Our research group studies fast driving and satellite-aided navigation for lunar missions. We need a four-wheeled outdoor prototype rover for trials in quarries and on volcanic ground. We will build two a year for our own experiments.

It works in wind-blown dust, light rain and 0 to 40 °C, with a person walking beside it. It must stop from a button on board and by radio, hold still without power, and be towable when its battery is flat. The springing of the wheels must be of a kind that could work in vacuum; the running surface may suit Earth.

It travels in a van and is lifted by four people. It carries our stereo camera and navigation cameras (1/4-20 UNC threads) and two 80 mm satellite antennas on M12 studs. Our field chargers suit a 25.6 V battery.

The maker is a small prototype machine shop. It can't pay for dedicated moulds or dies, and two people do the assembly.

| Need | Target or limit |
|---|---|
| Payload | 10 kg |
| Mass without payload | at most 90 kg |
| Length, width, height | at most 1,250 × 1,200 × 1,800 mm |
| Speed on level ground | at least 0.9 m/s |
| Running time | 2 h at 300 W average |
| Slope, climbed and held without power | 20° |
| Turn on the spot | on ground with friction 0.8 |
| Single stone at full speed | 50 mm, no lasting damage |
| Clearance between left and right wheels, loaded | at least 80 mm |
| Each wheel follows the ground | at least 35 mm up and down |
| Stereo camera above ground | at least 950 mm |
| Satellite antennas apart | at least 850 mm |
| Parts and shop time | about €30,000 a rover |

---

**What the ground asks**

1. **Loads.** My opening budget is 70 kg, but the listed pieces come to about 80, so I size for 80 kg plus 10 kg payload: 90 × 9.81 / 4 = 221 N a wheel. For a wheel that drops 100 mm I take 780 N, 3.5 times as much, as an estimate to be tested.

2. **Torque.** With 320 mm wheels, a 20° slope asks 883 × sin 20° × 0.16 / 4 = 12 N m a wheel. Turning on the spot is harder. Friction gives 0.8 × 221 = 177 N at each tread, of which 177 × 405 / 552 = 130 N lies along the wheel, or 21 N m. This sizes the drives.

**Four wheels with a box between them**

3. **Wheel count.** Six wheels on rockers would climb well, but three 320 mm wheels in 1,250 mm leave two gaps of 145 mm, too narrow for the 170 mm battery. Four wheels on an 810 mm wheelbase leave 490 mm. The 260 mm chassis box and its two 70 mm beams take 400 of that, so the box can run 840 mm across the rover and keep the battery low.

4. **Steering.** Steered wheels would scrub less, but need four more drives and pivots. As 21 N m is within reach of a hub drive, the two sides simply run at different speeds. This serves the cost aim.

**A metal wheel that gives**

5. **Spring.** Air and foam fail the vacuum requirement, and a rigid rim passes every stone to the hub. A woven wire tyre would need its own forming tools. I use 48 leaves of 0.3 × 110 mm hard 301 stainless between two bands, all laser-cut from flat strip. The leaves take five brake bends of one radius, so no dedicated die is needed. The price is labour: 192 leaves, each welded at both ends.

6. **Leaf shape.** Three knees lie by turns to either side of the line between the feet. They take the bending and spare the welds. Knees and feet keep the full width; the windows are widest where bending is least. The 1 mm outer band spreads a stone over many leaves. A 50 mm stone should press the wheel in by about 18 mm and load the leaves to 660 MPa, against 965 MPa yield. This is an estimate. Stress and fatigue at the welds, whose heat softens the strip, are still to be worked out.

7. **Tread.** Chloroprene ribs, 4 mm high, lie on a closed 1.5 mm base. The herringbone is open at both shoulders.

**Drive inside the hub**

8. **Motor and gearbox.** A chain would have to cross the moving suspension in dust, so each hub has its own drive.

| At one wheel | Needed | Available |
|---|---|---|
| Turning | 21 N m | 0.42 × 74 × 0.75 = 23 N m |
| Peak | – | 0.69 × 74 × 0.75 = 38 N m; gearbox peak 45 |
| Holding on 20° | 12 N m | 0.5 × 74 = 37 N m, before gearbox friction |
| Speed | 0.9 m/s | 65 rpm × π × 0.32 / 60 = 1.09 m/s |

9. **Bearings.** Two 65 × 85 × 10 bearings, 78 mm apart, stand either side of the wheel's middle plane. They carry the wheel, so the gearbox feels little but torque. Their outer rings are bonded in a 6061 barrel on a 7075 spindle. A lip seal, O-rings, an end cap and a flat metal joint between spindle and housing close the drive, which stays shut when the wheel comes off.

**Letting left and right move apart**

10. **Links.** A 218 mm lower arm and a parallel upper link guide each corner. At ±10.5° the wheel moves 218 × sin 10.5° = 40 mm. Peak thrust is 38 / 0.16 = 238 N, which puts 238 × 285 / 55 = 1,230 N into the upper link; its rod ends bear 14 kN.

11. **Cross tube.** With one wheel up and the other down, the arm bearings, 530 mm apart, differ by 79 mm in height. Their distance grows by √(530² + 79²) − 530 = 6 mm, which would bind a one-piece axle. The tube is therefore split, and one half turns and slides in an acetal liner. The axle leans 8.5°; the arm bearings allow 13°. The 780 N load acts 110 mm outboard of the arm bearing, so the tube sees about 86,000 / 8,130 = 11 MPa where its wall is thinnest, 1.5 mm beside the leg.

12. **Springs.** The 13 N/mm spring is pressed 20 mm: 260 × 96 / 218 = 114 N at the wheel, against about 113 N of sprung weight. A threaded collar levels each corner.

**Chassis, deck and mast**

13. **Chassis.** The tub is 2 mm and the walls 2.5 mm 5052 sheet, bent and welded, with 70 × 40 × 2 beams and 8 mm pivot brackets. Tenons locate the brackets. Bush bores are reamed after welding, which would pull them out of line.

14. **Mast.** A single pole in the middle would need a cross member of its own on the deck, and long arms for the antennas. Two uprights 820 mm apart leave the middle free. Antennas straight on top would miss 850 mm, so printed holders carry them outboard, 948 mm apart. Sawn slotted profile lets the group move instruments without drilling, and it suits the cost aim.

15. **Braces.** I allow 4.1 kg at the mast top, 1.8 of it for uprights and rungs and 0.3 for the stop buttons. At 3.5 g that is 70 N a side, or 70 × 965 / (523 × sin 19°) = about 397 N in a short brace working alone. A 100 N push on a stop button, 750 mm above the deck, asks more: 100 × 750 / (523 × sin 19°) = about 440 N. The clip's M5 screw should hold 4,000 × 0.15 = 600 N by friction.

**Power, stopping and cables**

16. **Battery.** 25.6 V × 30 Ah = 768 Wh, against 600 Wh needed. The charge socket takes 8 A; the group must say whether its chargers keep to that.

17. **Stop.** The button on the lid sits low, inside the frame, and a radio can be dropped or left behind. So each upright also carries a boxed button on its front, 1.23 m above the ground, within reach of whoever walks beside the rover. All three buttons and the radio lie in both channels of a safety relay. It feeds the contactor coil and the only on-board supply of gate drivers and brake coils, so a stop shuts the bridges and closes the brakes. A separate socket takes 24 V from outside to free the brakes for towing.

18. **Cables.** One braided cable serves each hub. It is strapped under the cross tube and loops to a keyed plug in the chassis wall, so an axle comes off without opening the box.

**Making two a year**

- Laser and brake: chassis sheet, lid, clips, tray, bands and leaves. Bands are then rolled and welded.
- Turning: hub, spindle, housing and tube. Seats that must run true share one chucking.
- Milling: legs and arms, one pattern for all four corners.
- Sawing: deck, mast and braces.
- Nylon powder printing: gussets, holders and camera mounts. Metal sleeves take the clamping force at their profile screws.
- Bought: motors, gearboxes, brakes, bearings, dampers, battery, computer and sensors.

**Assembly and service**

1. Weld the chassis, ream the brackets, drill the lid's nut holes from one jig and set the nuts.
2. Fit sockets, boards, contactor, fuses and relay.
3. Build motors, spindles and hubs; join them to legs and tubes.
4. Fit posts, arms and dampers, then axles, links and wheels. In each wheel three leaves centre the outer band; the other 45 slide in from the side.
5. Strap in the battery. Build deck, mast, its stop buttons and sensors.
6. Close the lid. To lift it out between the side rails, unplug the cables from deck and mast, raise it a little, and unplug its three couplers and the buttons' leads beneath it. Strap the cables.
7. Level the corners and try drives, stops and brake release with the wheels off the ground.

**Check against the brief**

| Target | Verdict |
|---|---|
| Payload 10 kg | Met by calculation at wheels, drives and springs; lid and deck to be tested loaded |
| Mass | Met by estimate: about 80 kg for 90; to be weighed |
| Size | Met: 1,130 × 1,044 × 1,555 mm, within 1,250 × 1,200 × 1,800; 1,595 high at full droop |
| Lifting into a van by four | 80 / 4 = 20 kg each; grips and the joints that bear them must be worked out |
| Speed | Met by calculation: 1.09 m/s for 0.9 |
| Running time at 25.6 V | Met by calculation: 768 Wh for 600; that the pack gives this 78% at 0 °C must be confirmed by its maker |
| 20° slope | Met on torque; grip to be tested |
| Turn on the spot | Met by calculation, 23 N m for 21; a thin margin, which seal drag and uneven loads can use up. The 38 N m peak covers short turns; how short must be calculated from motor heat |
| 50 mm stone | To be tested |
| Clearance | Met: 160 − 61 = 99 mm under the motor housing, about 93 with the wheel's sag, for 80 |
| Wheel movement | Met: 40 mm each way for 35, once the collars are set for the payload carried |
| Stereo camera | Met: over 1,030 mm for 950 at the lenses, tilted down at full bump; all cameras sit on 1/4-20 screws |
| Antennas | Met: 948 mm for 850, in M12 inserts |
| Stops, holding, towing | Provided; to be tested. A tow eye isn't in the model yet; each beam needs one |
| Dust, rain, temperature | To be tested, after a heat sum for hubs and box at 40 °C |
| Vacuum-capable wheel spring | Met in the wheel: metal leaves only; the group must say whether the oil dampers count |
| Volume of two | Met: no dedicated moulds or dies |
| Cost | Not costed, so open until prices and shop hours are summed; skid steering, flat-strip wheels, stock profile and common corners serve it |

Two weak spots stay open. For stones above 50 mm the rover must slow down; how far is to be derived from the leaves' stress, then tested. Dust can enter the wheel's drum through the clamp ring's holes and notches and through the inner band's pin holes; the drive inside it has its own seals, but the ring's openings need a filter and the pin holes sealant.

design.py (build123d, millimetres) builds the pieces and their assembly, and ends with product, the parts list, where each made piece names the folder of its shop programs. Its other words: bodies: what moves as one, the first standing still; joins: how the copies of a body hold; joints: a tree, each at 0 in the pose drawn; stops: copies that meet at the end of a range; loops: pins that close a linkage; couples: gears, screws, belts and cables; rolls: how it runs on the floor; springs: their two ends; cables: drawn only; order: each copy with the way it comes from, and how far; show: about six seconds of the product at work; along: threaded on before the wire is fixed; carries: the load of its use; yearly: how many are made in a year; spec: the ratings, loads, sizes and flows of such a product; drives: what moves each axis; tools: tool points with their payload. Part 1 of 4:

FILE: design.py
"""Lunar prototype rover: four hub-driven elastic wheels on leading and trailing links, a sheet chassis, a deck frame and a braced sensor mast."""

import functools
import math

from build123d import *


# ---------------------------------------------------------------- layout: x to the right, y forward, z up
WHEEL_D, WHEEL_W = 320, 140
TRACK, WHEELBASE = 750, 810
HUB_X, AXLE_Y, HUB_Z = (TRACK - WHEEL_W) / 2, WHEELBASE / 2, WHEEL_D / 2  # HUB_X: the wheel's inner face
PIVOT_Y, PIVOT_Z = 187, 285
ARM_L, DROP = AXLE_Y - PIVOT_Y, PIVOT_Z - HUB_Z
LINK_X, LINK_RISE = 265, 55  # plane of the rod ends; upper link above the arm
SWING = 10.5  # 40 mm up and down at the wheel
CORNERS = {"rear left": (-1, -1), "rear right": (1, -1), "front left": (-1, 1), "front right": (1, 1)}
PITCH = {3: 0.5, 4: 0.7, 5: 0.8, 6: 1, 8: 1.25, 10: 1.5, 12: 1.75, 16: 1.5}
CLEAR = {3: 3.4, 4: 4.5, 5: 5.5, 6: 6.6, 8: 9, 10: 10.5}
C = 0.5  # lead-in on bores, spigots and shaft ends
X, Y, Z = Vector(1, 0, 0), Vector(0, 1, 0), Vector(0, 0, 1)


def sin(degrees):
    return math.sin(math.radians(degrees))


def cos(degrees):
    return math.cos(math.radians(degrees))


def tan(degrees):
    return math.tan(math.radians(degrees))


def circle(d, count, first=0):
    """Points on a bolt circle."""
    return [(d / 2 * cos(first + 360 * k / count), d / 2 * sin(first + 360 * k / count)) for k in range(count)]


def plain(at, along, d, depth, **more):
    """A drilled hole; more: its countersink or reamer."""
    return dict(at=tuple(at), along=tuple(along), d=d, depth=depth, **more)


def tapped(at, along, d, depth, through=False):
    """A tapped hole. A blind one is drilled four pitches deeper than its thread."""
    return dict(at=tuple(at), along=tuple(along), d=round(d - PITCH[d] + 0.01, 1), depth=depth + (1 if through else 4 * PITCH[d]), tap=d, tap_depth=depth, through=through)


# ---------------------------------------------------------------- elastic wheel; z runs outboard from its inner face, x up
TREAD_T, BASE_T, TREAD_ROWS, TREAD_COLUMNS = 4, 1.5, 48, 3  # ribs on a closed base; columns in each half
GROOVE_W, GROOVE_SLANT, GROOVE_STEP, GROOVE_SPUR = 7.5, 36, 23, 5  # herringbone, open to both shoulders
SPINE_W = 4  # it keeps the ribs in one piece
SEAM_GAP = 0.1  # degrees left open where a rolled strip closes
OUTER_BAND_T, OUTER_BAND_W = 1, 138  # stiff enough to spread a stone over many leaves
OUTER_BAND_Z = (WHEEL_W - OUTER_BAND_W) / 2
FINGERS, FINGER_L, FINGER_TIP = 8, 6, 2  # its ends interlock, so that the weld never runs straight across
BASE_R = WHEEL_D / 2 - TREAD_T - BASE_T
OUTER_BAND_R = BASE_R - OUTER_BAND_T
SEAT_D = 158  # the hub's seat for the inner band
INNER_BAND_R, INNER_BAND_T, INNER_BAND_W = SEAT_D / 2 + 0.1, 0.6, 126
INNER_BAND_Z = (WHEEL_W - INNER_BAND_W) / 2
TABS, TAB_W, TAB_H = (60, 180, 300), 12, 3  # they clock the band in the clamp ring
LEAVES, LEAF_T, LEAF_W = 48, 0.3, 110
LEAF_FOOT, LEAF_TOE, LEAF_BEND_R = 7, 7, 1.5  # flats of the inner and outer foot; each is welded along its middle, clear of the bend
LEAF_RISE, LEAF_SWEEP = 25, 5  # bend at the inner foot, and how far round the outer foot lies
# Three knees lie by turns to either side of the line between the feet, so that they take the bending and the welds little but the thrust.
LEAF_SHANK, LEAF_KNEES, LEAF_INSTEP = 10, (103, -90, 115), 8  # shank and instep: the straights next to the inner and the outer foot
# Knees and feet have the full width. A row of diamond windows lies in each straight between the knees, widest where the leaf bends least
LEAF_WINDOWS, LEAF_WINDOW_PITCH, LEAF_WINDOW_W, LEAF_WINDOW_TIP_R, LEAF_WINDOW_SIDE_R = 5, 21, 18, 2, 15
LEAF_WINDOW_ROWS = {4: (0, 18, 37), 6: (3, 25, 44)}  # the straight's step, and along it the first tip, the widest place and the second tip
JIG_PIN_D, JIG_PINS = 2, (-15, 15)  # two pins through band and foot locate each end of a leaf while it is welded
LEAF_ANGLES = [360 / LEAVES * (k + 0.5) for k in range(LEAVES)]

# ---------------------------------------------------------------- hub; sections are (diameter, z), then a chamfer or minus a radius
RING_D, RING_Z, RING_BACK = 170, 4, 12
RING_VENTS, RING_VENT_D, RING_VENT_PCD = 24, 7, 138
NOTCH_W, NOTCH_R = TAB_W + 0.4, 75.5
HUB_PCD, FLANGE_PCD, HUB_SCREWS = 102, 100, 6
BEARING_ID, BEARING_OD, BEARING_W, BEARING_Z = 65, 85, 10, (16, 94)  # 6813
BEARING_END = BEARING_Z[1] + BEARING_W
BEARING_SEAT = BEARING_OD + 0.03  # the outer rings turn with the hub, so retaining compound holds them
SEAL_ID, SEAL_OD, SEAL_W, SEAL_Z = 70, 90, 10, 0.5  # DIN 3760
BARREL_D, BARREL_WAIST, BARREL_FLANGE, BARREL_BORE, BARREL_END = 112, 91, 10, 80, 147
FLANGE_T, FLANGE_HUB_D, FLANGE_HUB_Z, FLANGE_WEB = 4, 24, 122, 2
END_CAP_D, END_CAP_W = 75, 7  # a sealing cap in the drive flange shuts in the shaft and its key
ORING_CORD, REBATE_W, REBATE_H = 1.5, 2.1, 1.15  # an O-ring lies in a rebate at each mouth of the barrel
CAP_D, CAP_BORE, CAP_Z, CAP_TOP = 166, 154, INNER_BAND_Z + INNER_BAND_W, 155
# The cap is piloted on the drive flange but stands clear of its face, so its screws clamp the inner band against the ring
CAP_FLOOR, CAP_PILOT_L, CAP_DISH_D, CAP_SKIN = BARREL_END + FLANGE_T + 0.5, 3.5, 88, 2
RING = [(SEAL_OD, 0, C), (114, 0, C), (114, RING_Z), (RING_D, RING_Z, C), (RING_D, INNER_BAND_Z), (SEAT_D, INNER_BAND_Z), (SEAT_D, RING_BACK, 1),
        (BEARING_OD - 0.06, RING_BACK), (BEARING_OD - 0.06, BEARING_Z[0] - 0.15, C), (BARREL_BORE, BEARING_Z[0] - 0.15), (BARREL_BORE, SEAL_Z + SEAL_W), (SEAL_OD, SEAL_Z + SEAL_W)]
BARREL = [(BEARING_SEAT, RING_BACK + REBATE_H, 0.3), (BEARING_OD + 2 * REBATE_W, RING_BACK + REBATE_H), (BEARING_OD + 2 * REBATE_W, RING_BACK),
          (BARREL_D, RING_BACK, C), (BARREL_D, RING_BACK + BARREL_FLANGE), (BARREL_WAIST, RING_BACK + BARREL_FLANGE), (BARREL_WAIST, BARREL_END - BARREL_FLANGE),
          (BARREL_D, BARREL_END - BARREL_FLANGE), (BARREL_D, BARREL_END, C), (BARREL_BORE + 2 * REBATE_W, BARREL_END), (BARREL_BORE + 2 * REBATE_W, BARREL_END - REBATE_H),
          (BARREL_BORE, BARREL_END - REBATE_H, 0.3), (BARREL_BORE, BEARING_END), (BEARING_SEAT, BEARING_END)]
CAP = [(0, CAP_TOP - CAP_SKIN), (CAP_DISH_D, CAP_TOP - CAP_SKIN), (CAP_DISH_D, CAP_FLOOR), (BARREL_D + 0.1, CAP_FLOOR), (BARREL_D + 0.1, CAP_FLOOR - CAP_PILOT_L, C), (CAP_BORE, CAP_FLOOR - CAP_PILOT_L, -1),
       (CAP_BORE, CAP_Z - 6, C), (SEAT_D, CAP_Z - 6, 1), (SEAT_D, CAP_Z), (CAP_D, CAP_Z), (CAP_D, CAP_TOP, -5), (0, CAP_TOP)]
RING_HOLES = [plain((x, y, 0), Z, CLEAR[4], RING_BACK + 1, countersink=9.2) for x, y in circle(HUB_PCD, HUB_SCREWS)]
RING_HOLES += [plain((x, y, RING_Z), Z, RING_VENT_D, RING_BACK - RING_Z + 1) for x, y in circle(RING_VENT_PCD, RING_VENTS, 7.5)]
BARREL_HOLES = [tapped((x, y, z), way, 4, BARREL_FLANGE, through=True) for z, way in ((RING_BACK, Z), (BARREL_END, -Z)) for x, y in circle(HUB_PCD, HUB_SCREWS)]
BARREL_HOLES += [tapped((x, y, BARREL_END), -Z, 4, BARREL_FLANGE, through=True) for x, y in circle(FLANGE_PCD, HUB_SCREWS, 30)]
CAP_HOLES = [plain((x, y, CAP_TOP), -Z, CLEAR[4], 5, countersink=9.2) for x, y in circle(HUB_PCD, HUB_SCREWS)]

# ---------------------------------------------------------------- wheel drive
GEAR_D, GEAR_Z, GEAR_FACE, GEAR_PILOT, GEAR_PCD, RATIO = 52, 14, 114, 32, 42, 74
OUTPUT_D, OUTPUT_END, KEY_W, KEY_L, KEY_Z, KEY_SEAT = 12, 144, 4, 20, 123, 3.5  # key to DIN 6885
SPINDLE_Z, SPINDLE_FLANGE_D, SPINDLE_BORE, SPINDLE_NOSE, SPINDLE_PCD = -10, 104, 58, 120, 90
NUT_THREAD, NUT_PITCH, NUT_D, NUT_T, THREAD_Z, THREAD_END = 64, 1.5, 76, 10, 106.5, 116
HOUSING_Z, HOUSING_D, SPIGOT_D, SPIGOT_L = -60, 122, 78, 7
ORING_Z, GROOVE_D = -63.5, 75.6
STATOR_D, STATOR_BORE, STATOR_L, STATOR_Z, ROTOR_D, ROTOR_BORE = 50, 35, 14, -17, 33.8, 26  # STATOR_Z: its shoulder
MOTOR_FLOOR = STATOR_Z + 6
SMALL_ID, SMALL_OD, SMALL_W, SMALL_Z = 8, 22, 7, (-47, -9)  # 608
SHIELD_D, SHIELD_SEAT, SHIELD_Z, SHIELD_PCD, LEAD_R, LEAD_HOLE = 70, -43, -49, 63, 25.5, 7
BRAKE_D, BRAKE_L, BRAKE_PCD, BRAKE_BORE, BRAKE_KEY, BRAKE_HUB = 46, 25, 40, 6, 2, 8
BRAKE_KEY_Z, BRAKE_KEY_L, BRAKE_KEY_SEAT = -57.5, 8, 1.8
ENCODER_Z, ENCODER_D, ENCODER_L = SHIELD_Z - BRAKE_L, 28, 11
SHAFT_Z, SHAFT_END, SHAFT_FLAT, SHAFT_FLAT_Z = -82, 28, 3.2, 12
END_CAP_Z = BARREL_END + FLANGE_T - END_CAP_W
FLANGE = [(OUTPUT_D, FLANGE_HUB_Z, C), (FLANGE_HUB_D, FLANGE_HUB_Z, C), (FLANGE_HUB_D, END_CAP_Z - FLANGE_WEB, -2), (BARREL_BORE - 0.06, END_CAP_Z - FLANGE_WEB, C), (BARREL_BORE - 0.06, BARREL_END),
          (BARREL_D, BARREL_END, C), (BARREL_D, BARREL_END + FLANGE_T, C), (END_CAP_D, BARREL_END + FLANGE_T, C), (END_CAP_D, END_CAP_Z), (OUTPUT_D, END_CAP_Z)]
KEYWAY_TO = 7.8
FLANGE_HOLES = [plain((x, y, BARREL_END + FLANGE_T), -Z, CLEAR[4], FLANGE_T + 1) for x, y in circle(HUB_PCD, HUB_SCREWS)]
FLANGE_HOLES += [plain((x, y, BARREL_END + FLANGE_T), -Z, CLEAR[4], FLANGE_T + 1, countersink=9.2) for x, y in circle(FLANGE_PCD, HUB_SCREWS, 30)]
SPINDLE = [(SPINDLE_BORE, SPINDLE_Z, C), (SPINDLE_FLANGE_D, SPINDLE_Z, C), (SPINDLE_FLANGE_D, -1, C), (SEAL_ID, -1, -1), (SEAL_ID, BEARING_Z[0], C), (BEARING_ID, BEARING_Z[0]),
           (BEARING_ID, THREAD_Z - 3), (NUT_THREAD - 2.5, THREAD_Z - 3), (NUT_THREAD - 2.5, THREAD_Z), (NUT_THREAD, THREAD_Z), (NUT_THREAD, THREAD_END, 1), (60, THREAD_END), (60, SPINDLE_NOSE, C),
           (GEAR_PILOT, SPINDLE_NOSE, C), (GEAR_PILOT, GEAR_FACE), (GEAR_D + 1, GEAR_FACE), (GEAR_D + 1, THREAD_Z - 5), (SPINDLE_BORE, THREAD_Z - 9)]
SPINDLE_HOLES = [tapped((x, y, SPINDLE_Z), Z, 6, -1 - SPINDLE_Z, through=True) for x, y in circle(SPINDLE_PCD, 6, 30)]
SPINDLE_HOLES += [plain((x, y, SPINDLE_NOSE), -Z, CLEAR[5], SPINDLE_NOSE - GEAR_FACE + 1) for x, y in circle(GEAR_PCD, 4, 45)]
BEARING_SPACER = [(BEARING_ID + 0.2, BEARING_Z[0] + BEARING_W, C), (70.5, BEARING_Z[0] + BEARING_W), (70.5, BEARING_Z[1]), (BEARING_ID + 0.2, BEARING_Z[1], C)]
RING_NUT = [(NUT_THREAD, BEARING_END), (70.5, BEARING_END), (70.5, BEARING_END + 1), (NUT_D, BEARING_END + 1, C), (NUT_D, BEARING_END + NUT_T, C), (NUT_THREAD, BEARING_END + NUT_T)]
RING_NUT_HOLES = [plain((x, y, BEARING_END + NUT_T), -Z, 3, 4) for x, y in circle(70, 4)]  # for a pin spanner
HOUSING = [(SHIELD_D, HOUSING_Z - SPIGOT_L, C), (SPIGOT_D - 0.08, HOUSING_Z - SPIGOT_L, C), (SPIGOT_D - 0.08, ORING_Z - 1), (GROOVE_D, ORING_Z - 1), (GROOVE_D, ORING_Z + 1), (SPIGOT_D - 0.08, ORING_Z + 1),
           (SPIGOT_D - 0.08, HOUSING_Z), (SPINDLE_FLANGE_D, HOUSING_Z, C), (SPINDLE_FLANGE_D, -46, -10), (HOUSING_D, -24, -30), (HOUSING_D, SPINDLE_Z, 1), (SPINDLE_BORE - 0.06, SPINDLE_Z),
           (SPINDLE_BORE - 0.06, 0, C), (18, 0), (18, SMALL_Z[1] + SMALL_W), (SMALL_OD, SMALL_Z[1] + SMALL_W), (SMALL_OD, MOTOR_FLOOR, C), (48, MOTOR_FLOOR), (48, STATOR_Z), (STATOR_D + 0.05, STATOR_Z),
           (STATOR_D + 0.05, -33, C), (56, -33), (56, SHIELD_SEAT), (SHIELD_D, SHIELD_SEAT)]
HOUSING_HOLES = [plain((x, y, SPINDLE_Z), -Z, CLEAR[6], SPINDLE_Z - HOUSING_Z + 1) for x, y in circle(SPINDLE_PCD, 6, 30)]
HOUSING_HOLES += [tapped((x, y, SHIELD_SEAT), Z, 3, 7.5) for x, y in circle(SHIELD_PCD, 3, 30)]
HOUSING_HOLES += [plain((x, y, SPINDLE_Z), -Z, 20, 27) for x, y in circle(80, 6)]  # for lightness
SHIELD = [(16, SHIELD_Z), (SHIELD_D - 0.06, SHIELD_Z, C), (SHIELD_D - 0.06, SHIELD_SEAT, C), (30, SHIELD_SEAT), (30, SMALL_Z[0] + SMALL_W, C), (SMALL_OD, SMALL_Z[0] + SMALL_W, C), (SMALL_OD, SMALL_Z[0] - 0.2), (16, SMALL_Z[0] - 0.2)]
SHIELD_HOLES = [plain((x, y, SHIELD_Z), Z, CLEAR[3], 7) for x, y in circle(SHIELD_PCD, 3, 30)] + [plain((LEAD_R, 0, SHIELD_Z), Z, LEAD_HOLE, 7)]
SHIELD_HOLES += [tapped((x, y, SHIELD_Z), Z, 3, SHIELD_SEAT - SHIELD_Z, through=True) for x, y in circle(BRAKE_PCD, 3, 60)]
ROTOR_Z = STATOR_Z + 2  # the magnets stand 2 beyond the stack
SHAFT = [(0, SHAFT_Z), (BRAKE_BORE - 0.02, SHAFT_Z, C), (BRAKE_BORE - 0.02, SMALL_Z[0] - 1), (SMALL_ID, SMALL_Z[0] - 1, C), (SMALL_ID, SMALL_Z[0] + SMALL_W), (11, SMALL_Z[0] + SMALL_W), (11, -33, -1),
         (ROTOR_BORE - 0.04, -33, C), (ROTOR_BORE - 0.04, ROTOR_Z), (29, ROTOR_Z), (29, ROTOR_Z + 2), (11, ROTOR_Z + 2, -1), (11, SMALL_Z[1]), (SMALL_ID, SMALL_Z[1]), (SMALL_ID, SHAFT_END, C), (0, SHAFT_END)]

# ---------------------------------------------------------------- leg and cross tube, in the hub's coordinates
LEG_T, LEG_TOP_R, HORN_W = 32, 45, 24
LEG_Z = HOUSING_Z - LEG_T
LEG_BOSS_D, LEG_BOSS_Z, LEG_ROOM_D, LEG_ROOM_Z, GLAND_R = 74, -106, 64, -98, 20
LEG_POCKET = (72, 36, 80, 28, 9)  # middle, length, width, depth, corner
TUBE_D, TUBE_BORE, TUBE_GAP = 86, 82, 4
PLUG_D, PLUG_L, PLUG_BORE, PLUG_FLOOR = 83, 22, 64, -81
PLUG_HOLES = [plain((DROP + x, y, PLUG_FLOOR), Z, 18, 17, angle=180) for x, y in circle(44, 6)]  # for lightness
SPIGOT_SEAT_D, SPIGOT_SEAT_L = 13, 3.5  # where a link spacer is bonded in
LEG_SEATS = [plain((x, 0, HOUSING_Z), -Z, SPIGOT_SEAT_D, SPIGOT_SEAT_L, angle=180) for x in (DROP, DROP + LINK_RISE)]
TUBE_L = HUB_X + LEG_Z - TUBE_GAP
TUBE_SCREWS = [Vector(x, y, 0) for x, y in circle(2, 4, 45)]
LEG_HOLES = [tapped(Vector(DROP, 0, LEG_Z - PLUG_L / 2) + way * (PLUG_D / 2), -way, 6, (PLUG_D - PLUG_BORE) / 2 + 0.5, through=True) for way in TUBE_SCREWS]
HALF_TUBE = [(PLUG_D, 0, C), (TUBE_D - 0.05, 0, C), (TUBE_D - 0.05, TUBE_L, 1), (TUBE_BORE, TUBE_L), (TUBE_BORE, PLUG_L + 2), (PLUG_D, PLUG_L + 2)]
TUBE_HOLES = [plain(Vector(0, 0, PLUG_L / 2) + way * (TUBE_D / 2), -way, CLEAR[6], 6) for way in TUBE_SCREWS]
SLEEVE_D, SLEEVE_FROM, SLEEVE_TO, LINER_D, LINER_FLANGE = 98, -35, 96, 92, 8  # z from the rover's middle
LINER_END, WIPER_D, WIPER_W = SLEEVE_TO + LINER_FLANGE, 94, 5  # the wiper ring in the liner's mouth
LINER_OD, LINER_BORE = LINER_D - 0.1, TUBE_D + 0.4  # room for the acetal to grow and shrink between night and noon
BEAD_D, BEAD_GROOVE_D, BEAD_FROM, BEAD_TO = LINER_D + 0.8, LINER_D + 1.2, 85, 90  # the liner snaps into a groove
SLEEVE = [(TUBE_D + 0.1, SLEEVE_FROM), (SLEEVE_D, SLEEVE_FROM, 1), (SLEEVE_D, SLEEVE_TO, C), (LINER_D, SLEEVE_TO, 1), (LINER_D, BEAD_TO), (BEAD_GROOVE_D, BEAD_TO), (BEAD_GROOVE_D, BEAD_FROM),
          (LINER_D, BEAD_FROM), (LINER_D, -2), (TUBE_D + 0.1, -2)]
LINER = [(LINER_BORE, 0), (LINER_OD, 0, 1), (LINER_OD, BEAD_FROM + 0.5), (BEAD_D, BEAD_TO - 2), (BEAD_D, BEAD_TO - 0.3), (LINER_OD, BEAD_TO - 0.3), (LINER_OD, SLEEVE_TO), (SLEEVE_D, SLEEVE_TO),
         (SLEEVE_D, LINER_END, C), (WIPER_D, LINER_END, C), (WIPER_D, LINER_END - WIPER_W), (LINER_BORE, LINER_END - WIPER_W, C)]
AXLE_STRAPS = (0, 86)

# ---------------------------------------------------------------- suspension
BALL_D, BALL_W, EYE_D, EYE_W, ROD_END_L, ROD_END_THREAD = 19.05, 14, 28, 10.5, 48, 29  # rod end M10, ISO 12240-4
ROD_END_OUT, THIN_NUT = 27, 5  # ball to the link's end; lock nut
SPACER_L = 13
SPACER = [(10.2, C - SPIGOT_SEAT_L), (SPIGOT_SEAT_D - 0.1, C - SPIGOT_SEAT_L, 0.4), (SPIGOT_SEAT_D - 0.1, 0), (20, 0, 0.3), (20, SPACER_L - 5), (15, SPACER_L), (10.2, SPACER_L)]
BRACKET_T = 8
BRACKET_X = LINK_X - BALL_W / 2 - SPACER_L - BRACKET_T / 2
DAMPER_X = 2 * BRACKET_X - LINK_X
DAMPER_TOP, DAMPER_FOOT = (218, 392), (320, PIVOT_Z)  # y, z
DAMPER_L = math.dist(DAMPER_TOP, DAMPER_FOOT)
DAMPER_D, DAMPER_BODY, DAMPER_IN, DAMPER_OUT = 18, 84, 30, 20  # the piston's stroke each way
SPRING_D, SPRING_WIRE, SPRING_L, COLLAR_THREAD, COLLAR_T = 30, 4, 100, 20, 4
SPRING_Z = (DAMPER_L - SPRING_L) / 2
PIN_D, PIN_X, BUSH_OD, BUSH_L = 12, 200, 14, 15
ARM_T, ARM_IN, ARM_OUT = 20, -60, 25  # x along the arm, y outboard from its spherical bearing
ARM_EYE_D, ARM_EYE_IN, ARM_EYE_OUT, ARM_EYE_BLEND = 36, -6.5, 9.5, 8  # the eye in which that bearing carries the corner
ARM_END = ARM_L + ARM_EYE_D / 2
SPHERICAL_D, SPHERICAL_SHOULDER = 26, 22  # spherical plain bearing 10 x 26 x 14 in an M7 bore
CIRCLIP_T, CIRCLIP_GROOVE_D, CIRCLIP_GROOVE_W = 1.2, 27.2, 1.3  # DIN 472
CIRCLIP_B, CIRCLIP_LUG, CIRCLIP_GAP, CIRCLIP_HOLE = 2.8, 4.7, 5.3, 2  # its back, lugs, gap and plier holes
BUSH_FLANGE, BRACKET_BUSH_L = 1, 4  # the flanges of the bracket's bushes take the arm's side thrust
PIN_FLATS, PIN_FLATS_L = 10, 14  # for a spanner
ARM_SLOT, ARM_SLOT_W, ARM_SLOT_END = BRACKET_X - LINK_X, BRACKET_T + 2 * BUSH_FLANGE + 0.4, 26
ARM_SIDE = ARM_SLOT - BRACKET_T / 2
ARM = [(-12, ARM_IN, 3), (14, ARM_IN, 10), (75, ARM_SIDE, 20), (148, ARM_SIDE, 8), (182, ARM_EYE_IN, 10), (ARM_END, ARM_EYE_IN), (ARM_END, ARM_EYE_OUT), (170, ARM_EYE_OUT, 30), (14, ARM_OUT, 30), (-12, ARM_OUT, 3),
       (-12, ARM_SLOT + ARM_SLOT_W / 2, 1), (ARM_SLOT_END, ARM_SLOT + ARM_SLOT_W / 2, 4.5), (ARM_SLOT_END, ARM_SLOT - ARM_SLOT_W / 2, 4.5), (-12, ARM_SLOT - ARM_SLOT_W / 2, 1)]
ARM_WINDOWS = [[(34, -14, 6), (62, -14, 6), (62, 11, 6), (34, 14, 6)], [(70, -19, 6), (118, -19, 6), (118, 5, 6), (70, 10, 6)]]
BUFFER_AT, BUFFER_D, BUFFER_H, JAW_L = 58, 15, 15, 70
ARM_HOLES = [plain((0, ARM_OUT, 0), -Y, BUSH_OD - 0.3, ARM_OUT - ARM_IN + 2, ream=BUSH_OD, countersink=BUSH_OD + 2 * C), plain((0, ARM_IN, 0), Y, BUSH_OD - 0.3, 2, countersink=BUSH_OD + 2 * C),
             tapped((BUFFER_AT, ARM_SLOT, ARM_T / 2), -Z, 4, ARM_T, through=True)]
# The bearing's seat: its shoulder lies inboard, so that the arm can't come off the leg; then the circlip's groove and a lead-in
SPHERICAL_SEAT = [(0, ARM_EYE_IN), (SPHERICAL_SHOULDER, ARM_EYE_IN), (SPHERICAL_SHOULDER, -EYE_W / 2), (SPHERICAL_D, -EYE_W / 2), (SPHERICAL_D, EYE_W / 2), (CIRCLIP_GROOVE_D, EYE_W / 2),
                  (CIRCLIP_GROOVE_D, EYE_W / 2 + CIRCLIP_GROOVE_W), (SPHERICAL_D, EYE_W / 2 + CIRCLIP_GROOVE_W), (SPHERICAL_D, ARM_EYE_OUT - C), (SPHERICAL_D + 2 * C, ARM_EYE_OUT), (0, ARM_EYE_OUT)]
DAMPER_HOLES = [plain((DAMPER_FOOT[0] - PIVOT_Y, ARM_SIDE, 0), Y, SPIGOT_SEAT_D, SPIGOT_SEAT_L, angle=180), tapped((DAMPER_FOOT[0] - PIVOT_Y, ARM_SIDE, 0), Y, 10, 26)]
LINK_D, LINK_L, LINK_TAP = 16, ARM_L - 2 * ROD_END_OUT, 25
LINK = [(0, 0), (LINK_D, 0, C), (LINK_D, LINK_L, C), (0, LINK_L)]
LINK_HOLES = [tapped((0, 0, 0), Z, 10, LINK_TAP), tapped((0, 0, LINK_L), -Z, 10, LINK_TAP)]

# ---------------------------------------------------------------- chassis
BOX_X, BOX_Y, BOX_Z, BOX_TOP = 420, 130, 245, 400
TUB_T, TUB_R, TUB_BEVEL, TUB_KNEE, TUB_LIP, WALL_T, LID_T = 2, 3, 52, 297, 55, 2.5, 2.5  # bevel's angle and upper end
TUB_FLAT = BOX_X - (TUB_KNEE - BOX_Z) / tan(TUB_BEVEL)
WALL_FLANGE, WALL_FLANGE_X, RELIEF_L = 22, BOX_X - TUB_LIP - 0.2, 8  # the walls' top flanges lie between the tub's lips
FOAM_T, FOAM_ROOM = 6, 4  # lid gasket and battery pads, free and squeezed
GASKET_X, GASKET_Y, GASKET_W, LID_SPACER_D = 379, 116, 16, 8  # its middle line, on which the screws stand
LID_X, LID_Z = 392, BOX_TOP + FOAM_ROOM  # the lid lifts out between the side rails
FLOOR, LID_TOP = BOX_Z + TUB_T, LID_Z + LID_T
BEAM_W, BEAM_H, BEAM_WALL, BEAM_R, BEAM_L, BEAM_Z = 70, 40, 2, 3, 724, 372
VENT_Y, VENT_Z, VENT_L, VENT_H, VENT_T, VENT_SCREW, VENT_SEAT, VENT_WINDOW = 75, 372, 82, 28, 8, 35, 5.5, (50, 12)
FILTER = (56, 16)  # a mat against dust in each vent cover
LIP_SCREWS, FLANGE_SCREW_X = [(sx * GASKET_X, sy * 75) for sx in (-1, 1) for sy in (-1, 1)], (-105, 15, 135, 255)
LID_SCREWS = LIP_SCREWS + [(x, sy * GASKET_Y) for sy in (-1, 1) for x in FLANGE_SCREW_X]
SOCKET_X, SOCKET_Z, SOCKET_HOLE, SMALL_SOCKET_HOLE = 150, 335, 25.3, 16.3  # M25 x 1.5 and M16 x 1.5
SOCKET_TAIL, SOCKET_FACE, HUB_PLUG_END = 15, 20, 72  # from the wall's outer face
POST_SCREW_Z, EAR_SCREW_Z, EAR_T = (318, 378), (247, 268), 6
EAR = [(116, 233, 4), (172, 233, 10), (218, 285, 18), (196, 307, 18), (156, 307, 20)]  # y, z


def jaw(along, way):
    """A point on the bracket's upper or lower jaw, where the arm's buffer lands."""
    off = ARM_T / 2 + BUFFER_H
    return PIVOT_Y + along * cos(SWING) - off * sin(SWING), PIVOT_Z + way * (along * sin(SWING) + off * cos(SWING))


BRACKET = [(BOX_Y, 250), (190, 234, 30), (jaw(JAW_L, -1)[0], 234, 4), (*jaw(JAW_L, -1), 2), (*jaw(25, -1), 5), (*jaw(25, 1), 5), (*jaw(JAW_L, 1), 2), (jaw(JAW_L, 1)[0], 338, 8), (234, 365, 30),
           (234, 408, 14), (BOX_Y + BEAM_W, 408), (BOX_Y + BEAM_W, BEAM_Z), (BOX_Y, BEAM_Z)]  # y, z
TENON_Z, TENON_L = (345, 280), 20  # they locate the bracket in the wall's slots, and are welded shut from inside
BRACKET += [(BOX_Y - deep * WALL_T, z + way * TENON_L / 2) for z in TENON_Z for deep, way in ((0, 1), (1, 1), (1, -1), (0, -1))]
BRACKET_BORE = [plain((PIVOT_Y, PIVOT_Z, BRACKET_T), -Z, BUSH_OD - 0.3, BRACKET_T + 4, ream=BUSH_OD, countersink=BUSH_OD + 2 * C), plain((PIVOT_Y, PIVOT_Z, 0), Z, BUSH_OD - 0.3, 2, countersink=BUSH_OD + 2 * C)]
BRACKET_BOLTS = [(PIVOT_Y, PIVOT_Z + LINK_RISE), DAMPER_TOP]
WALL = [(-TUB_FLAT, BOX_Z, TUB_R + TUB_T), (TUB_FLAT, BOX_Z, TUB_R + TUB_T), (BOX_X, TUB_KNEE, TUB_R + TUB_T), (BOX_X, BOX_TOP, TUB_R + TUB_T), (-BOX_X, BOX_TOP, TUB_R + TUB_T), (-BOX_X, TUB_KNEE, TUB_R + TUB_T)]

# ---------------------------------------------------------------- electrics in the chassis
BATTERY = (250, 170, 130)
TRAY_T, TRAY_W, TRAY_LIP = 2, 212, 36
TRAY_WINDOW, TRAY_WINDOW_X = (92, 146, 10), 58  # two, for lightness
HOOP_X, HOOP_W, HOOP_T, HOOP_FOOT, HOOP_STUD_Y, STUD_D, STUD_L = 70, 30, 2, 20, 98, 5, 15
PAD_L = 150  # foam under each hoop, and inside each of the tray's lips, which chock the pack
HOOP_STUDS = [(sx * HOOP_X, sy * HOOP_STUD_Y) for sx in (-1, 1) for sy in (-1, 1)]
BOARD_L, BOARD_W, BOARD_T, BOARD_X, BOARD_Y, STANDOFF_L, STANDOFF_D = 110, 80, 1.6, 205, 52, 10, 4.2
BOARD_HOLES = [(sx * (BOARD_L / 2 - 5), sy * (BOARD_W / 2 - 5)) for sx in (-1, 1) for sy in (-1, 1)]
BOARD_PLUGS = {"supply": (-48, 14, 16), "motor": (-13, -31, 14), "brake": (32, -33, 7), "sensors": (50, -14, 7), "bus": (50, 8, 7), "bus out": (50, 21, 7), "stop": (23, -32, 7)}  # middle and height
# bought units: middle, size and the distance between their two M4 screws
FLOOR_UNITS = {"Contactor": ((-322, 52), (66, 56, 62), 44), "Fuse box": ((-322, -42), (70, 120, 38), 50), "Converter": ((322, 56), (74, 100, 32), 54), "Controller": ((322, -55), (74, 100, 28), 54)}
LID_UNITS = {"Computer": ((-255, -58), (180, 130, 65), 140), "Network hub": ((-88, 40), (30, 84, 116), 0), "Stop radio": ((250, -55), (120, 80, 36), 90), "Camera hub": ((55, -50), (130, 76, 50), 100)}
WALL_UNITS = {"Shunt regulator": ((-300, 338), (120, 64, 32), 90), "Safety relay": ((300, 335), (90, 60, 32), 70)}  # inside the rear and the front wall
STOP_AT, RESET_AT, STOP_HOLE = (205, 75), (160, 75), 22.3  # their contacts hang 25 clear of the battery
LID_SOCKETS = {"Power": (-100, -96), "Stop": (165, -20), "Network": (-60, -96)}  # M12 couplers through the lid, each with its own coding
COUPLER_UP, COUPLER_DOWN, SMALL_PLUG_L = 9, 16, 42
SWITCH_X, SWITCH_D, SWITCH_DEEP, SWITCH_STEM, SWITCH_STUD_X, SWITCH_STUD_L = -320, 38, 35, 16, 11, 10  # in the front wall, level with the sockets
CHARGE_X, CHARGE_FACE, CHARGE_TAIL = -368, 4, 15  # M12 socket to IEC 61076-2-101, beside it; the one that frees the brakes is its mirror image
CASE_AT, CASE, CASE_WALL, CASE_SCREW = (-250, 72), (215, 108, 126), 3, 88
CASE_LID, CASE_LID_SHIFT, CASE_WINDOW = (250, 128, 34), 8, (130, 18, 92)
CASE_POSTS = [(sx * (CASE[0] / 2 - 6), sy * (CASE[1] / 2 - 6)) for sx in (-1, 1) for sy in (-1, 1)]
CASE_RIM, CASE_GASKET_W, CASE_GASKET_T, CASE_GROOVE = (6, 4), 4, 3, 2  # the rim's width and height, and the foam in the lid's groove
CASE_WINDOW_X, CASE_SEAL, CASE_LEADS = 25, (140, 28, 3), ((-30, 3), (50, 3), (80, 4))  # place and diameter of each lead
CASE_BOSS, CASE_DRAIN = 5, 3
RECEIVER = (150, 84, 48)

# ---------------------------------------------------------------- deck and mast; profiles: size, slot, lip, room, its depth, floor, core
P30, P20 = (30, 8.2, 2.2, 16.5, 4.9, 9, 6.8), (20, 6.2, 1.6, 11, 3.4, 6.1, 4.2)
RAIL, RUNG = P30[0], P20[0]
CORNER_HOLES = {RAIL: [(x, y, 4.2) for x in (-11.6, 11.6) for y in (-11.6, 11.6)], RUNG: []}
DECK_W, DECK_FRONT, DECK_REAR, DECK_TOP = 850, 340, -350, 480
RAIL_X, RAIL_Z = (DECK_W - RAIL) / 2, DECK_TOP - RAIL / 2
SIDE_RAIL_L, CROSS_L = DECK_FRONT - DECK_REAR, DECK_W - 2 * RAIL
POST_Y, POST_Z = BOX_Y + RAIL / 2, 235
POST_L = DECK_TOP - RAIL - POST_Z
MAST_TOP, RUNG_Z = 1445, (950, 1230, 1435)
UPRIGHT_L = MAST_TOP - DECK_TOP
CORE_TAP, SINK_D = 20, {5: 11, 6: 11, 8: 14}  # tapped core; counterbore down to the slot's floor
LONG_LEAN, SHORT_LEAN, BRACE_LIFT, MITRE_MOST = 31, 19, 1, 60
CLIP_T, CLIP_R, CLIP_FOOT, CLIP_LEG, CLIP_HOLES = 3, 3, 28, 74, (RAIL / 2 + BRACE_LIFT, 62)
FOOT_CLIP_W, RAIL_CAP_T, RAIL_CAP_PEG = 18, 10, 8
ANGLE_L, ANGLE_W, ANGLE_T, ANGLE_HOLE = 30, 26, 4, 19
RUNG_ANGLE_T = 3
GUSSET_W, GUSSET_H, GUSSET_T, GUSSET_CHEEK, GUSSET_LAP, GUSSET_HOLES = 112, 115, 5, 3, 14, (80, 80)
HOLDER_H, HOLDER_OUT, HOLDER_W, HOLDER_T, HOLDER_WALL, GNSS_X, GNSS_D, GNSS_H = 90, 112, 96, 9, 3, 64, 80, 24
PIN_L = DECK_W / 2 - PIN_X
PIN = [(0, 0), (PIN_D - 0.04, 0, 1), (PIN_D - 0.04, PIN_L, C), (0, PIN_L)]
PIN_HOLES = [tapped((0, 0, PIN_L), -Z, 6, 14)]
PIN_FLATS_Z = PIN_L - 45
RAIL_STRAPS, UPRIGHT_STRAPS, BRACE_STRAPS = (-335, -172, -8, 100, 270), (640, 1110), {-1: (110, 300, 770), 1: (115, 680)}

# ---------------------------------------------------------------- sensors
FOOT, FOOT_SCREW = (96, 36, 8), 36
LIMITER_D, LIMITER_COLLAR = {5: 12, 6: 14, 8: 14}, 1.5  # a compression sleeve's hole, wide enough to bridge the slot, and its collar's thickness
INSERT_HOLE, HOLDER_INSERT_L, HOLDER_BOSS_D = {6: 8, 12: 15.4}, 16, 26  # for heat-set inserts
HEAD_H, SMALL_CAMERA, FRONT_CAMERAS = 54, (56, 48, 48), (-332, 290)
HANGER, HANGER_X, HANGER_SCREW = (165, 64, 5), -16, 68
ISOLATOR_D, ISOLATOR_H, ISOLATORS = 10, 30, [(sx * 42, sy * 22) for sx in (-1, 1) for sy in (-1, 1)]
YOKE_PLATE, YOKE_Z = (104, 60, 5), RUNG_Z[1] - RUNG / 2 - HANGER[2] - ISOLATOR_H  # YOKE_Z: its top
TILT_Y, TILT_Z, TILT_RANGE = POST_Y + 12, 1152, 30
LUG_D, LUG_T, FRICTION_T, PEG_D, PEG_R = 46, 26, 1.5, 8, 17  # the peg ends the tilt
FRICTION_D, FRICTION_BORE, NUT_POCKET = 24, 14.5, 12
STEREO, STEREO_AT = (184, 34, 36), (0, 48, -46)  # from the tilt axis
CRADLE_W, CRADLE_T = 56, 6
IMU, IMU_SCREWS = (48, 40, 22), [(14, -12), (14, 12)]
RADIO, RADIO_AT, RADIO_ROD, RADIO_ROD_LEAN = (48, 28, 205), 385, 150, 17  # RADIO_AT: up the left brace
WHIP, STUB, BRACE_WHIP = (115, 16), (40, 16), (90, 68)  # length and lean
WHIP_X, STUB_X, BRACE_WHIP_AT = 290, 60, 760
MAST_STOP, MAST_STOP_SCREW, MAST_STOP_LUG = (70, 70, 50), 48, 4  # a boxed stop button on each upright
MAST_STOP_GLANDS, MAST_STOP_SIDE = (14, 36), 49  # the glands' height over its back, and their ends from its middle


# ================================================================ sketches and tools
def section(corners):
    """Half the section of a round piece."""
    with BuildSketch() as half:
        Polygon(*[(d / 2, z) for d, z, *_ in corners], align=None)
        for d, z, *edge in corners:
            if edge:
                corner = half.vertices().sort_by_distance((d / 2, z, 0))[0]
                chamfer(corner, edge[0]) if edge[0] > 0 else fillet(corner, -edge[0])
    return Plane.XZ * half.sketch


def outline(corners, plane=Plane.XY):
    """A polygon of (x, y) or (x, y, radius)."""
    with BuildSketch() as shape:
        Polygon(*[corner[:2] for corner in corners], align=None)
        for x, y, *radius in corners:
            if radius:
                fillet(shape.vertices().sort_by_distance((x, y, 0))[0], radius[0])
    face = shape.face()
    return plane * (face if face.normal_at().Z > 0 else -face)


def walk(start, heading, steps, t):
    """Points and headings along the middle of a bent strip. A step is a length, or (angle to the left, inner radius)."""
    stations = [(Vector(*start), heading)]
    for step in steps:
        point, heading = stations[-1]
        if isinstance(step, tuple):
            chord = 2 * (step[1] + t / 2) * abs(sin(step[0] / 2))
            stations.append((point + Vector(cos(heading + step[0] / 2), sin(heading + step[0] / 2)) * chord, heading + step[0]))
        else:
            stations.append((point + Vector(cos(heading), sin(heading)) * step, heading))
    return stations


def strip(start, heading, steps, t, plane=Plane.XY):
    """The section of a bent strip."""
    stations = walk(start, heading, steps, t)
    with BuildSketch() as shape:
        with BuildLine():
            sides = [[point + Vector(-sin(way), cos(way)) * off for point, way in stations] for off in (t / 2, -t / 2)]
            for side in sides:
                for step, a, b, (_, way) in zip(steps, side, side[1:], stations):
                    TangentArc(a, b, tangent=(cos(way), sin(way))) if isinstance(step, tuple) else Line(a, b)
            Line(sides[0][0], sides[1][0])
            Line(sides[0][-1], sides[1][-1])
        make_face()
    face = shape.face()
    return plane * (face if face.normal_at().Z > 0 else -face)


def folded(lengths, angles, r, t):
    """Steps of a strip whose lengths run between the corners of its middle line."""
    back = [0, *[(r + t / 2) * abs(tan(angle / 2)) for angle in angles], 0]
    steps = []
    for k, length in enumerate(lengths):
        steps += [length - back[k] - back[k + 1], *[(angle, r) for angle in angles[k:k + 1]]]
    return steps


def place(at, z_dir=Z, x_dir=None):
    return Location(Plane(origin=tuple(at), z_dir=tuple(z_dir), x_dir=None if x_dir is None else tuple(x_dir)))


def bores(holes):
    """What drills, reamers and taps take out."""
    tools = []
    for hole in holes:
        d, depth, sink = hole.get("ream", hole["d"]), hole["depth"], hole.get("countersink")
        corners = [(0, 0), (sink, 0), (d, (sink - d) / 2)] if sink else [(0, 0), (hole.get("tap", d), 0)]
        if hole.get("through"):
            corners += [(hole["tap"], depth), (0, depth)]
        else:
            corners += [(hole["tap"], hole["tap_depth"]), (d, hole["tap_depth"])] if "tap" in hole else []
            corners += [(d, depth), (0, depth + (0 if "angle" in hole else 0.3 * d))]
        tools.append(place(hole["at"], hole["along"]) * Solid.revolve(section(corners).face(), 360, Axis.Z))
    return tools


def turned(corners, holes=()):
    """A round piece and its holes."""
    with BuildPart() as piece:
        revolve(section(corners), Axis.Z)
        if holes:
            add(bores(holes), mode=Mode.SUBTRACT)
    return piece.part


def ring(inner, outer, low, high):
    return [(inner, low), (outer, low), (outer, high), (inner, high)]


def hoop(r, t, plane=Plane.XY):
    """The section of a rolled strip, with its seam on +x."""
    start = ((r + t / 2) * cos(SEAM_GAP / 2), (r + t / 2) * sin(SEAM_GAP / 2))
    return strip(start, 90 + SEAM_GAP / 2, [(180 - SEAM_GAP / 2, r)] * 2, t, plane)


LOW = (Align.CENTER, Align.CENTER, Align.MIN)
HIGH = (Align.CENTER, Align.CENTER, Align.MAX)


# ================================================================ elastic wheel
def tread_rows():
    """Side, first angle and count of the grooves in each half of the tread; the seam stays whole."""
    return [(1, 360 / TREAD_ROWS, TREAD_ROWS - 1), (-1, 1.5 * 360 / TREAD_ROWS, TREAD_ROWS - 2)]


def groove(side):
    """Corners of one zigzag groove, from the spine out through a shoulder: along the tread, across it."""
    with BuildSketch() as zigzag:
        for column in range(TREAD_COLUMNS):
            start = max(column * GROOVE_STEP - GROOVE_SPUR, SPINE_W / 2)
            end = WHEEL_W / 2 + 2 if column == TREAD_COLUMNS - 1 else (column + 1) * GROOVE_STEP
            slope = (-1) ** column * tan(GROOVE_SLANT)
            Polygon(*[(slope * (v - (column + 0.5) * GROOVE_STEP) + way * GROOVE_W / 2, v) for v, way in ((start, -1), (start, 1), (end, 1), (end, -1))], align=None)
    return [((edge @ 0).X, side * (edge @ 0).Y) for edge in zigzag.face().outer_wire().order_edges()]


def make_tread():
    middle = (WHEEL_D - TREAD_T) / 2  # the grooves open outward as the strip is wrapped
    cutters = {side: Solid.make_loft([Wire.make_polygon([(r, u * r / middle, WHEEL_W / 2 + v) for u, v in groove(side)]) for r in (middle - TREAD_T, middle + TREAD_T)], ruled=True) for side in (1, -1)}
    with BuildPart() as tread:
        extrude(hoop(WHEEL_D / 2 - TREAD_T, TREAD_T), WHEEL_W)
        add([Rot(0, 0, angle + 360 / TREAD_ROWS * n) * cutters[side] for side, angle, count in tread_rows() for n in range(count)], mode=Mode.SUBTRACT, clean=False)
    return tread.part


def make_tread_base():
    with BuildPart() as base:
        extrude(hoop(BASE_R, BASE_T), WHEEL_W)
    return base.part


def pin_holes(r):
    """Through a band, under the middle of each leaf's foot."""
    return [Rot(0, 0, angle) * place((r, 0, WHEEL_W / 2 + z), X) for angle in LEAF_ANGLES for z in JIG_PINS]

def finger_seam():
    """Corners of the outer band's seam: along the band, and from its inboard edge."""
    tips = [((-1) ** n * FINGER_L / 2, OUTER_BAND_W * n / (2 * FINGERS)) for n in range(2 * FINGERS + 1)]
    return [(u, min(max(v + way * FINGER_TIP / 2, 0), OUTER_BAND_W)) for u, v in tips for way in (-1, 1)]


def make_outer_band():
    gap = math.radians(SEAM_GAP) * OUTER_BAND_R
    slit = [(u + way * gap / 2, OUTER_BAND_Z + v) for way in (-1, 1) for u, v in finger_seam()[::way]]
    with BuildPart() as band:
        revolve(section(ring(2 * OUTER_BAND_R, 2 * BASE_R, OUTER_BAND_Z, OUTER_BAND_Z + OUTER_BAND_W)), Axis.Z)
        extrude(outline(slit, Plane.YZ.offset(OUTER_BAND_R)), 2 * OUTER_BAND_T, both=True, mode=Mode.SUBTRACT)
        with Locations(*pin_holes(OUTER_BAND_R)):
            Cylinder(JIG_PIN_D / 2, 4 * OUTER_BAND_T, mode=Mode.SUBTRACT)
    return band.part


def make_inner_band():
    with BuildPart() as tabs:
        extrude(hoop(INNER_BAND_R, INNER_BAND_T, Plane.XY.offset(INNER_BAND_Z)), -TAB_H)
        with Locations(*[Rot(0, 0, angle) * Pos(INNER_BAND_R, 0, INNER_BAND_Z) for angle in TABS]):
            Box(8, TAB_W, 4 * TAB_H, mode=Mode.INTERSECT)
    with BuildPart() as band:
        extrude(hoop(INNER_BAND_R, INNER_BAND_T, Plane.XY.offset(INNER_BAND_Z)), INNER_BAND_W)
        add(tabs.part)
        with Locations(*pin_holes(INNER_BAND_R)):
            Cylinder(JIG_PIN_D / 2, 4 * INNER_BAND_T, mode=Mode.SUBTRACT)
    return band.part


def leaf_steps():
    """Start and steps of a leaf; the straights between its knees are as long as brings the outer foot onto the band."""
    start = (INNER_BAND_R + INNER_BAND_T + LEAF_T / 2, LEAF_FOOT / 2)
    rise, low, middle, high, toe = [(angle, LEAF_BEND_R) for angle in (LEAF_RISE, *LEAF_KNEES, 180 - LEAF_SWEEP - LEAF_RISE - sum(LEAF_KNEES))]
    steps = lambda a, b: [LEAF_FOOT, rise, LEAF_SHANK, low, a, middle, b, high, LEAF_INSTEP, toe, LEAF_TOE]
    reach = math.sqrt(OUTER_BAND_R**2 - (LEAF_TOE / 2) ** 2) - LEAF_T / 2
    stations = walk(start, -90, steps(0, 0), LEAF_T)
    short = Vector(reach, LEAF_TOE / 2).rotate(Axis.Z, -LEAF_SWEEP) - stations[-1][0]
    first, second = (Vector(cos(way), sin(way)) for _, way in (stations[4], stations[6]))
    return start, steps(short.cross(second).Z / first.cross(second).Z, first.cross(short).Z / first.cross(second).Z)


def leaf_window(begin, waist, end):
    """Corners of a window: along its straight, and across the leaf."""
    half = LEAF_WINDOW_W / 2
    return [(begin, 0, LEAF_WINDOW_TIP_R), (waist, -half, LEAF_WINDOW_SIDE_R), (end, 0, LEAF_WINDOW_TIP_R), (waist, half, LEAF_WINDOW_SIDE_R)]


def make_leaf():
    start, steps = leaf_steps()
    stations = walk(start, -90, steps, LEAF_T)
    flats = [Plane(at + Z * LEAF_W / 2, (cos(way), sin(way), 0), (-sin(way), cos(way), 0)) for at, way in stations[:-1]]
    with BuildPart() as leaf:
        extrude(strip(start, -90, steps, LEAF_T), LEAF_W)
        for n, row in LEAF_WINDOW_ROWS.items():
            window = outline(leaf_window(*row))
            with BuildSketch(flats[n]):
                with GridLocations(0, LEAF_WINDOW_PITCH, 1, LEAF_WINDOWS):
                    add(window)
            extrude(amount=LEAF_T, both=True, mode=Mode.SUBTRACT)
        with Locations(*[Location(flats[n]) * Pos(steps[n] / 2, across) for n in (0, -1) for across in JIG_PINS]):
            Cylinder(JIG_PIN_D / 2, 2 * LEAF_T, mode=Mode.SUBTRACT)
    return leaf.part


# ================================================================ hub and drive
def notch():
    return [(RING_D / 2 + 4, NOTCH_W / 2), (NOTCH_R, NOTCH_W / 2, 2.5), (NOTCH_R, -NOTCH_W / 2, 2.5), (RING_D / 2 + 4, -NOTCH_W / 2)]


def make_clamp_ring():
    with BuildPart() as clamp:
        revolve(section(RING), Axis.Z)
        for angle in TABS:
            extrude(outline(notch(), Plane.XY.rotated((0, 0, angle))), RING_BACK, mode=Mode.SUBTRACT)
        add(bores(RING_HOLES), mode=Mode.SUBTRACT)
    return clamp.part


def make_hub_barrel():
    return turned(BARREL, BARREL_HOLES)


def make_hub_cap():
    return turned(CAP, CAP_HOLES)


def make_drive_flange():
    with BuildPart() as flange:
        revolve(section(FLANGE), Axis.Z)
        with Locations((KEYWAY_TO / 2, 0, FLANGE_HUB_Z)):
            Box(KEYWAY_TO, KEY_W, CAP_TOP - FLANGE_HUB_Z, align=LOW, mode=Mode.SUBTRACT)
        add(bores(FLANGE_HOLES), mode=Mode.SUBTRACT)
    return flange.part


def make_spindle():
    return turned(SPINDLE, SPINDLE_HOLES)


def make_bearing_spacer():
    return turned(BEARING_SPACER)


def make_ring_nut():
    return turned(RING_NUT, RING_NUT_HOLES)


def make_motor_housing():
    return turned(HOUSING, HOUSING_HOLES)


def make_brake_shield():
    return turned(SHIELD, SHIELD_HOLES)


def keyseat(width, length, z, seat):
    with BuildSketch(Plane.YZ.offset(seat)) as slot:
        with Locations((0, z + length / 2)):
            SlotOverall(length, width, rotation=90)
    return slot.sketch


def make_rotor_shaft():
    with BuildPart() as shaft:
        revolve(section(SHAFT), Axis.Z)
        extrude(keyseat(BRAKE_KEY, BRAKE_KEY_L, BRAKE_KEY_Z, BRAKE_KEY_SEAT), BRAKE_KEY, mode=Mode.SUBTRACT)
        with Locations((SHAFT_FLAT, 0, SHAFT_FLAT_Z)):
            Box(2, SMALL_ID, SHAFT_END, align=(Align.MIN, Align.CENTER, Align.MIN), mode=Mode.SUBTRACT)
    return shaft.part


def leg_outline():
    """Two circles and their tangents, with the horn for the upper link."""
    lean = math.degrees(math.asin((SPINDLE_FLANGE_D / 2 - LEG_TOP_R) / DROP))
    with BuildSketch() as shape:
        Circle(SPINDLE_FLANGE_D / 2)
        with Locations((DROP, 0)):
            Circle(LEG_TOP_R)
        flank = [(SPINDLE_FLANGE_D / 2 * sin(lean), SPINDLE_FLANGE_D / 2 * cos(lean)), (DROP + LEG_TOP_R * sin(lean), LEG_TOP_R * cos(lean))]
        Polygon(*[(x, -y) for x, y in flank], *flank[::-1], align=None)
        with Locations((DROP + LINK_RISE / 2, 0)):
            SlotCenterToCenter(LINK_RISE, HORN_W)
        fillet([v for v in shape.vertices() if abs(abs(v.Y) - HORN_W / 2) < 0.01 and v.X < DROP + LINK_RISE - 1], 10)
    return shape.sketch


def make_leg():
    middle, length, width, depth, corner = LEG_POCKET
    with BuildPart() as leg:
        extrude(Plane.XY.offset(LEG_Z) * leg_outline(), LEG_T, dir=Z)
        revolve(section([(0, LEG_Z), (LEG_BOSS_D, LEG_Z), (LEG_BOSS_D, LEG_BOSS_Z, 1), (0, LEG_BOSS_Z)]), Axis.Z)
        revolve(Pos(DROP, 0) * section([(0, LEG_Z), (PLUG_D - 0.08, LEG_Z), (PLUG_D - 0.08, LEG_Z - PLUG_L, 1), (0, LEG_Z - PLUG_L)]), Axis((DROP, 0, 0), Z))
        with Locations((DROP, 0, PLUG_FLOOR)):
            Cylinder(PLUG_BORE / 2, LEG_T + PLUG_L, align=HIGH, mode=Mode.SUBTRACT)
        step = HOUSING_Z - SPIGOT_L - 0.5
        revolve(section([(0, HOUSING_Z), (SPIGOT_D + 2, HOUSING_Z), (SPIGOT_D, HOUSING_Z - 1), (SPIGOT_D, step), (LEG_ROOM_D, step), (LEG_ROOM_D, LEG_ROOM_Z), (0, LEG_ROOM_Z)]), Axis.Z, mode=Mode.SUBTRACT)
        with BuildSketch(Plane.XY.offset(HOUSING_Z)):
            with Locations((middle, 0)):
                RectangleRounded(length, width, corner)
        extrude(amount=-depth, mode=Mode.SUBTRACT)
        with Locations(*[(x, y, HOUSING_Z) for x, y in circle(SPINDLE_PCD, 6, 30)]):
            Cylinder(CLEAR[6] / 2, LEG_T, align=HIGH, mode=Mode.SUBTRACT)
        with Locations((DROP, 0, HOUSING_Z), (DROP + LINK_RISE, 0, HOUSING_Z)):
            Cylinder(5, LEG_T, align=HIGH, mode=Mode.SUBTRACT)  # M10 for the arm's spherical bearing and the upper link's rod end
        with Locations((GLAND_R, 0, LEG_ROOM_Z)):
            Cylinder(8, LEG_T, align=HIGH, mode=Mode.SUBTRACT)  # M16 x 1.5 for the gland
        add(bores(LEG_HOLES + LEG_SEATS + PLUG_HOLES), mode=Mode.SUBTRACT)
    return leg.part


def make_half_tube():
    return turned(HALF_TUBE, TUBE_HOLES)


def make_swivel_sleeve():
    return turned(SLEEVE)


def make_swivel_liner():
    return turned(LINER)


# ================================================================ suspension
def arm_side(start):
    """The arm seen along its bolts, from x = start to the eye."""
    with BuildSketch() as side:
        with Locations(((start + ARM_L) / 2, 0)):
            Rectangle(ARM_L - start, ARM_T)
        with Locations((ARM_L, 0)):
            Circle(ARM_EYE_D / 2)
        fillet([v for v in side.vertices() if start + 1 < v.X < ARM_L], ARM_EYE_BLEND)
    return Plane.XZ * side.sketch


def make_lower_arm():
    with BuildPart() as arm:
        extrude(outline(ARM), ARM_EYE_D, both=True)
        extrude(arm_side(-ARM_T), ARM_L, both=True, mode=Mode.INTERSECT)
        revolve(place((ARM_L, 0, 0), Y, X) * section(SPHERICAL_SEAT), Axis((ARM_L, 0, 0), Y), mode=Mode.SUBTRACT)
        for window in ARM_WINDOWS:
            extrude(outline(window), ARM_T, both=True, mode=Mode.SUBTRACT)
        for tool in bores(ARM_HOLES + DAMPER_HOLES):
            add(tool, mode=Mode.SUBTRACT)
    return arm.part


def make_upper_link():
    return turned(LINK, LINK_HOLES)


def make_link_spacer():
    return turned(SPACER)


def make_pivot_pin():
    with BuildPart() as pin:
        add(turned(PIN, PIN_HOLES))
        with Locations(*[(way * (PIN_FLATS + PIN_D) / 2, 0, PIN_FLATS_Z) for way in (-1, 1)]):
            Box(PIN_D, PIN_D, PIN_FLATS_L, mode=Mode.SUBTRACT)
    return pin.part


def plate(corners, t, holes):
    """A flat piece on z = 0; holes are (x, y, diameter)."""
    with BuildPart() as flat:
        extrude(outline(corners), t)
        for x, y, d in holes:
            with Locations((x, y, 0)):
                Cylinder(d / 2, t, align=LOW, mode=Mode.SUBTRACT)
    return flat.part


def rectangle(length, width, r, x=0, y=0):
    return [(x + sx * length / 2, y + sy * width / 2, *([r] if r else [])) for sx, sy in ((-1, -1), (1, -1), (1, 1), (-1, 1))]


def make_pivot_bracket():
    with BuildPart() as bracket:
        add(plate(BRACKET, BRACKET_T, [(y, z, SPIGOT_SEAT_D) for y, z in BRACKET_BOLTS]))
        for tool in bores(BRACKET_BORE):
            add(tool, mode=Mode.SUBTRACT)
    return bracket.part


EAR_HOLES = [(PIVOT_Y, PIVOT_Z, CLEAR[6]), *[(POST_Y, z, CLEAR[6]) for z in EAR_SCREW_Z]]


def make_ear():
    return plate(EAR, EAR_T, EAR_HOLES)


# ================================================================ chassis
def unit_screws(units):
    """Two screws under each bought unit, along x, or along y if it is narrow."""
    return [(x + way * span / 2, y + way * (0 if span else size[1] / 3)) for (x, y), size, span in units.values() for way in (-1, 1)]


BOARDS = [place((s * BOARD_X, e * BOARD_Y, BOX_Z + STANDOFF_L), Z, X * -e) for s, e in CORNERS.values()]
STANDOFFS = [tuple((board * Pos(x, y)).position)[:2] for board in BOARDS for x, y in BOARD_HOLES]
FLOOR_HOLES = [(x, y, STANDOFF_D) for x, y in STANDOFFS] + [(x, y, STUD_D) for x, y in HOOP_STUDS] + [(x, y, CLEAR[4]) for x, y in unit_screws(FLOOR_UNITS)]
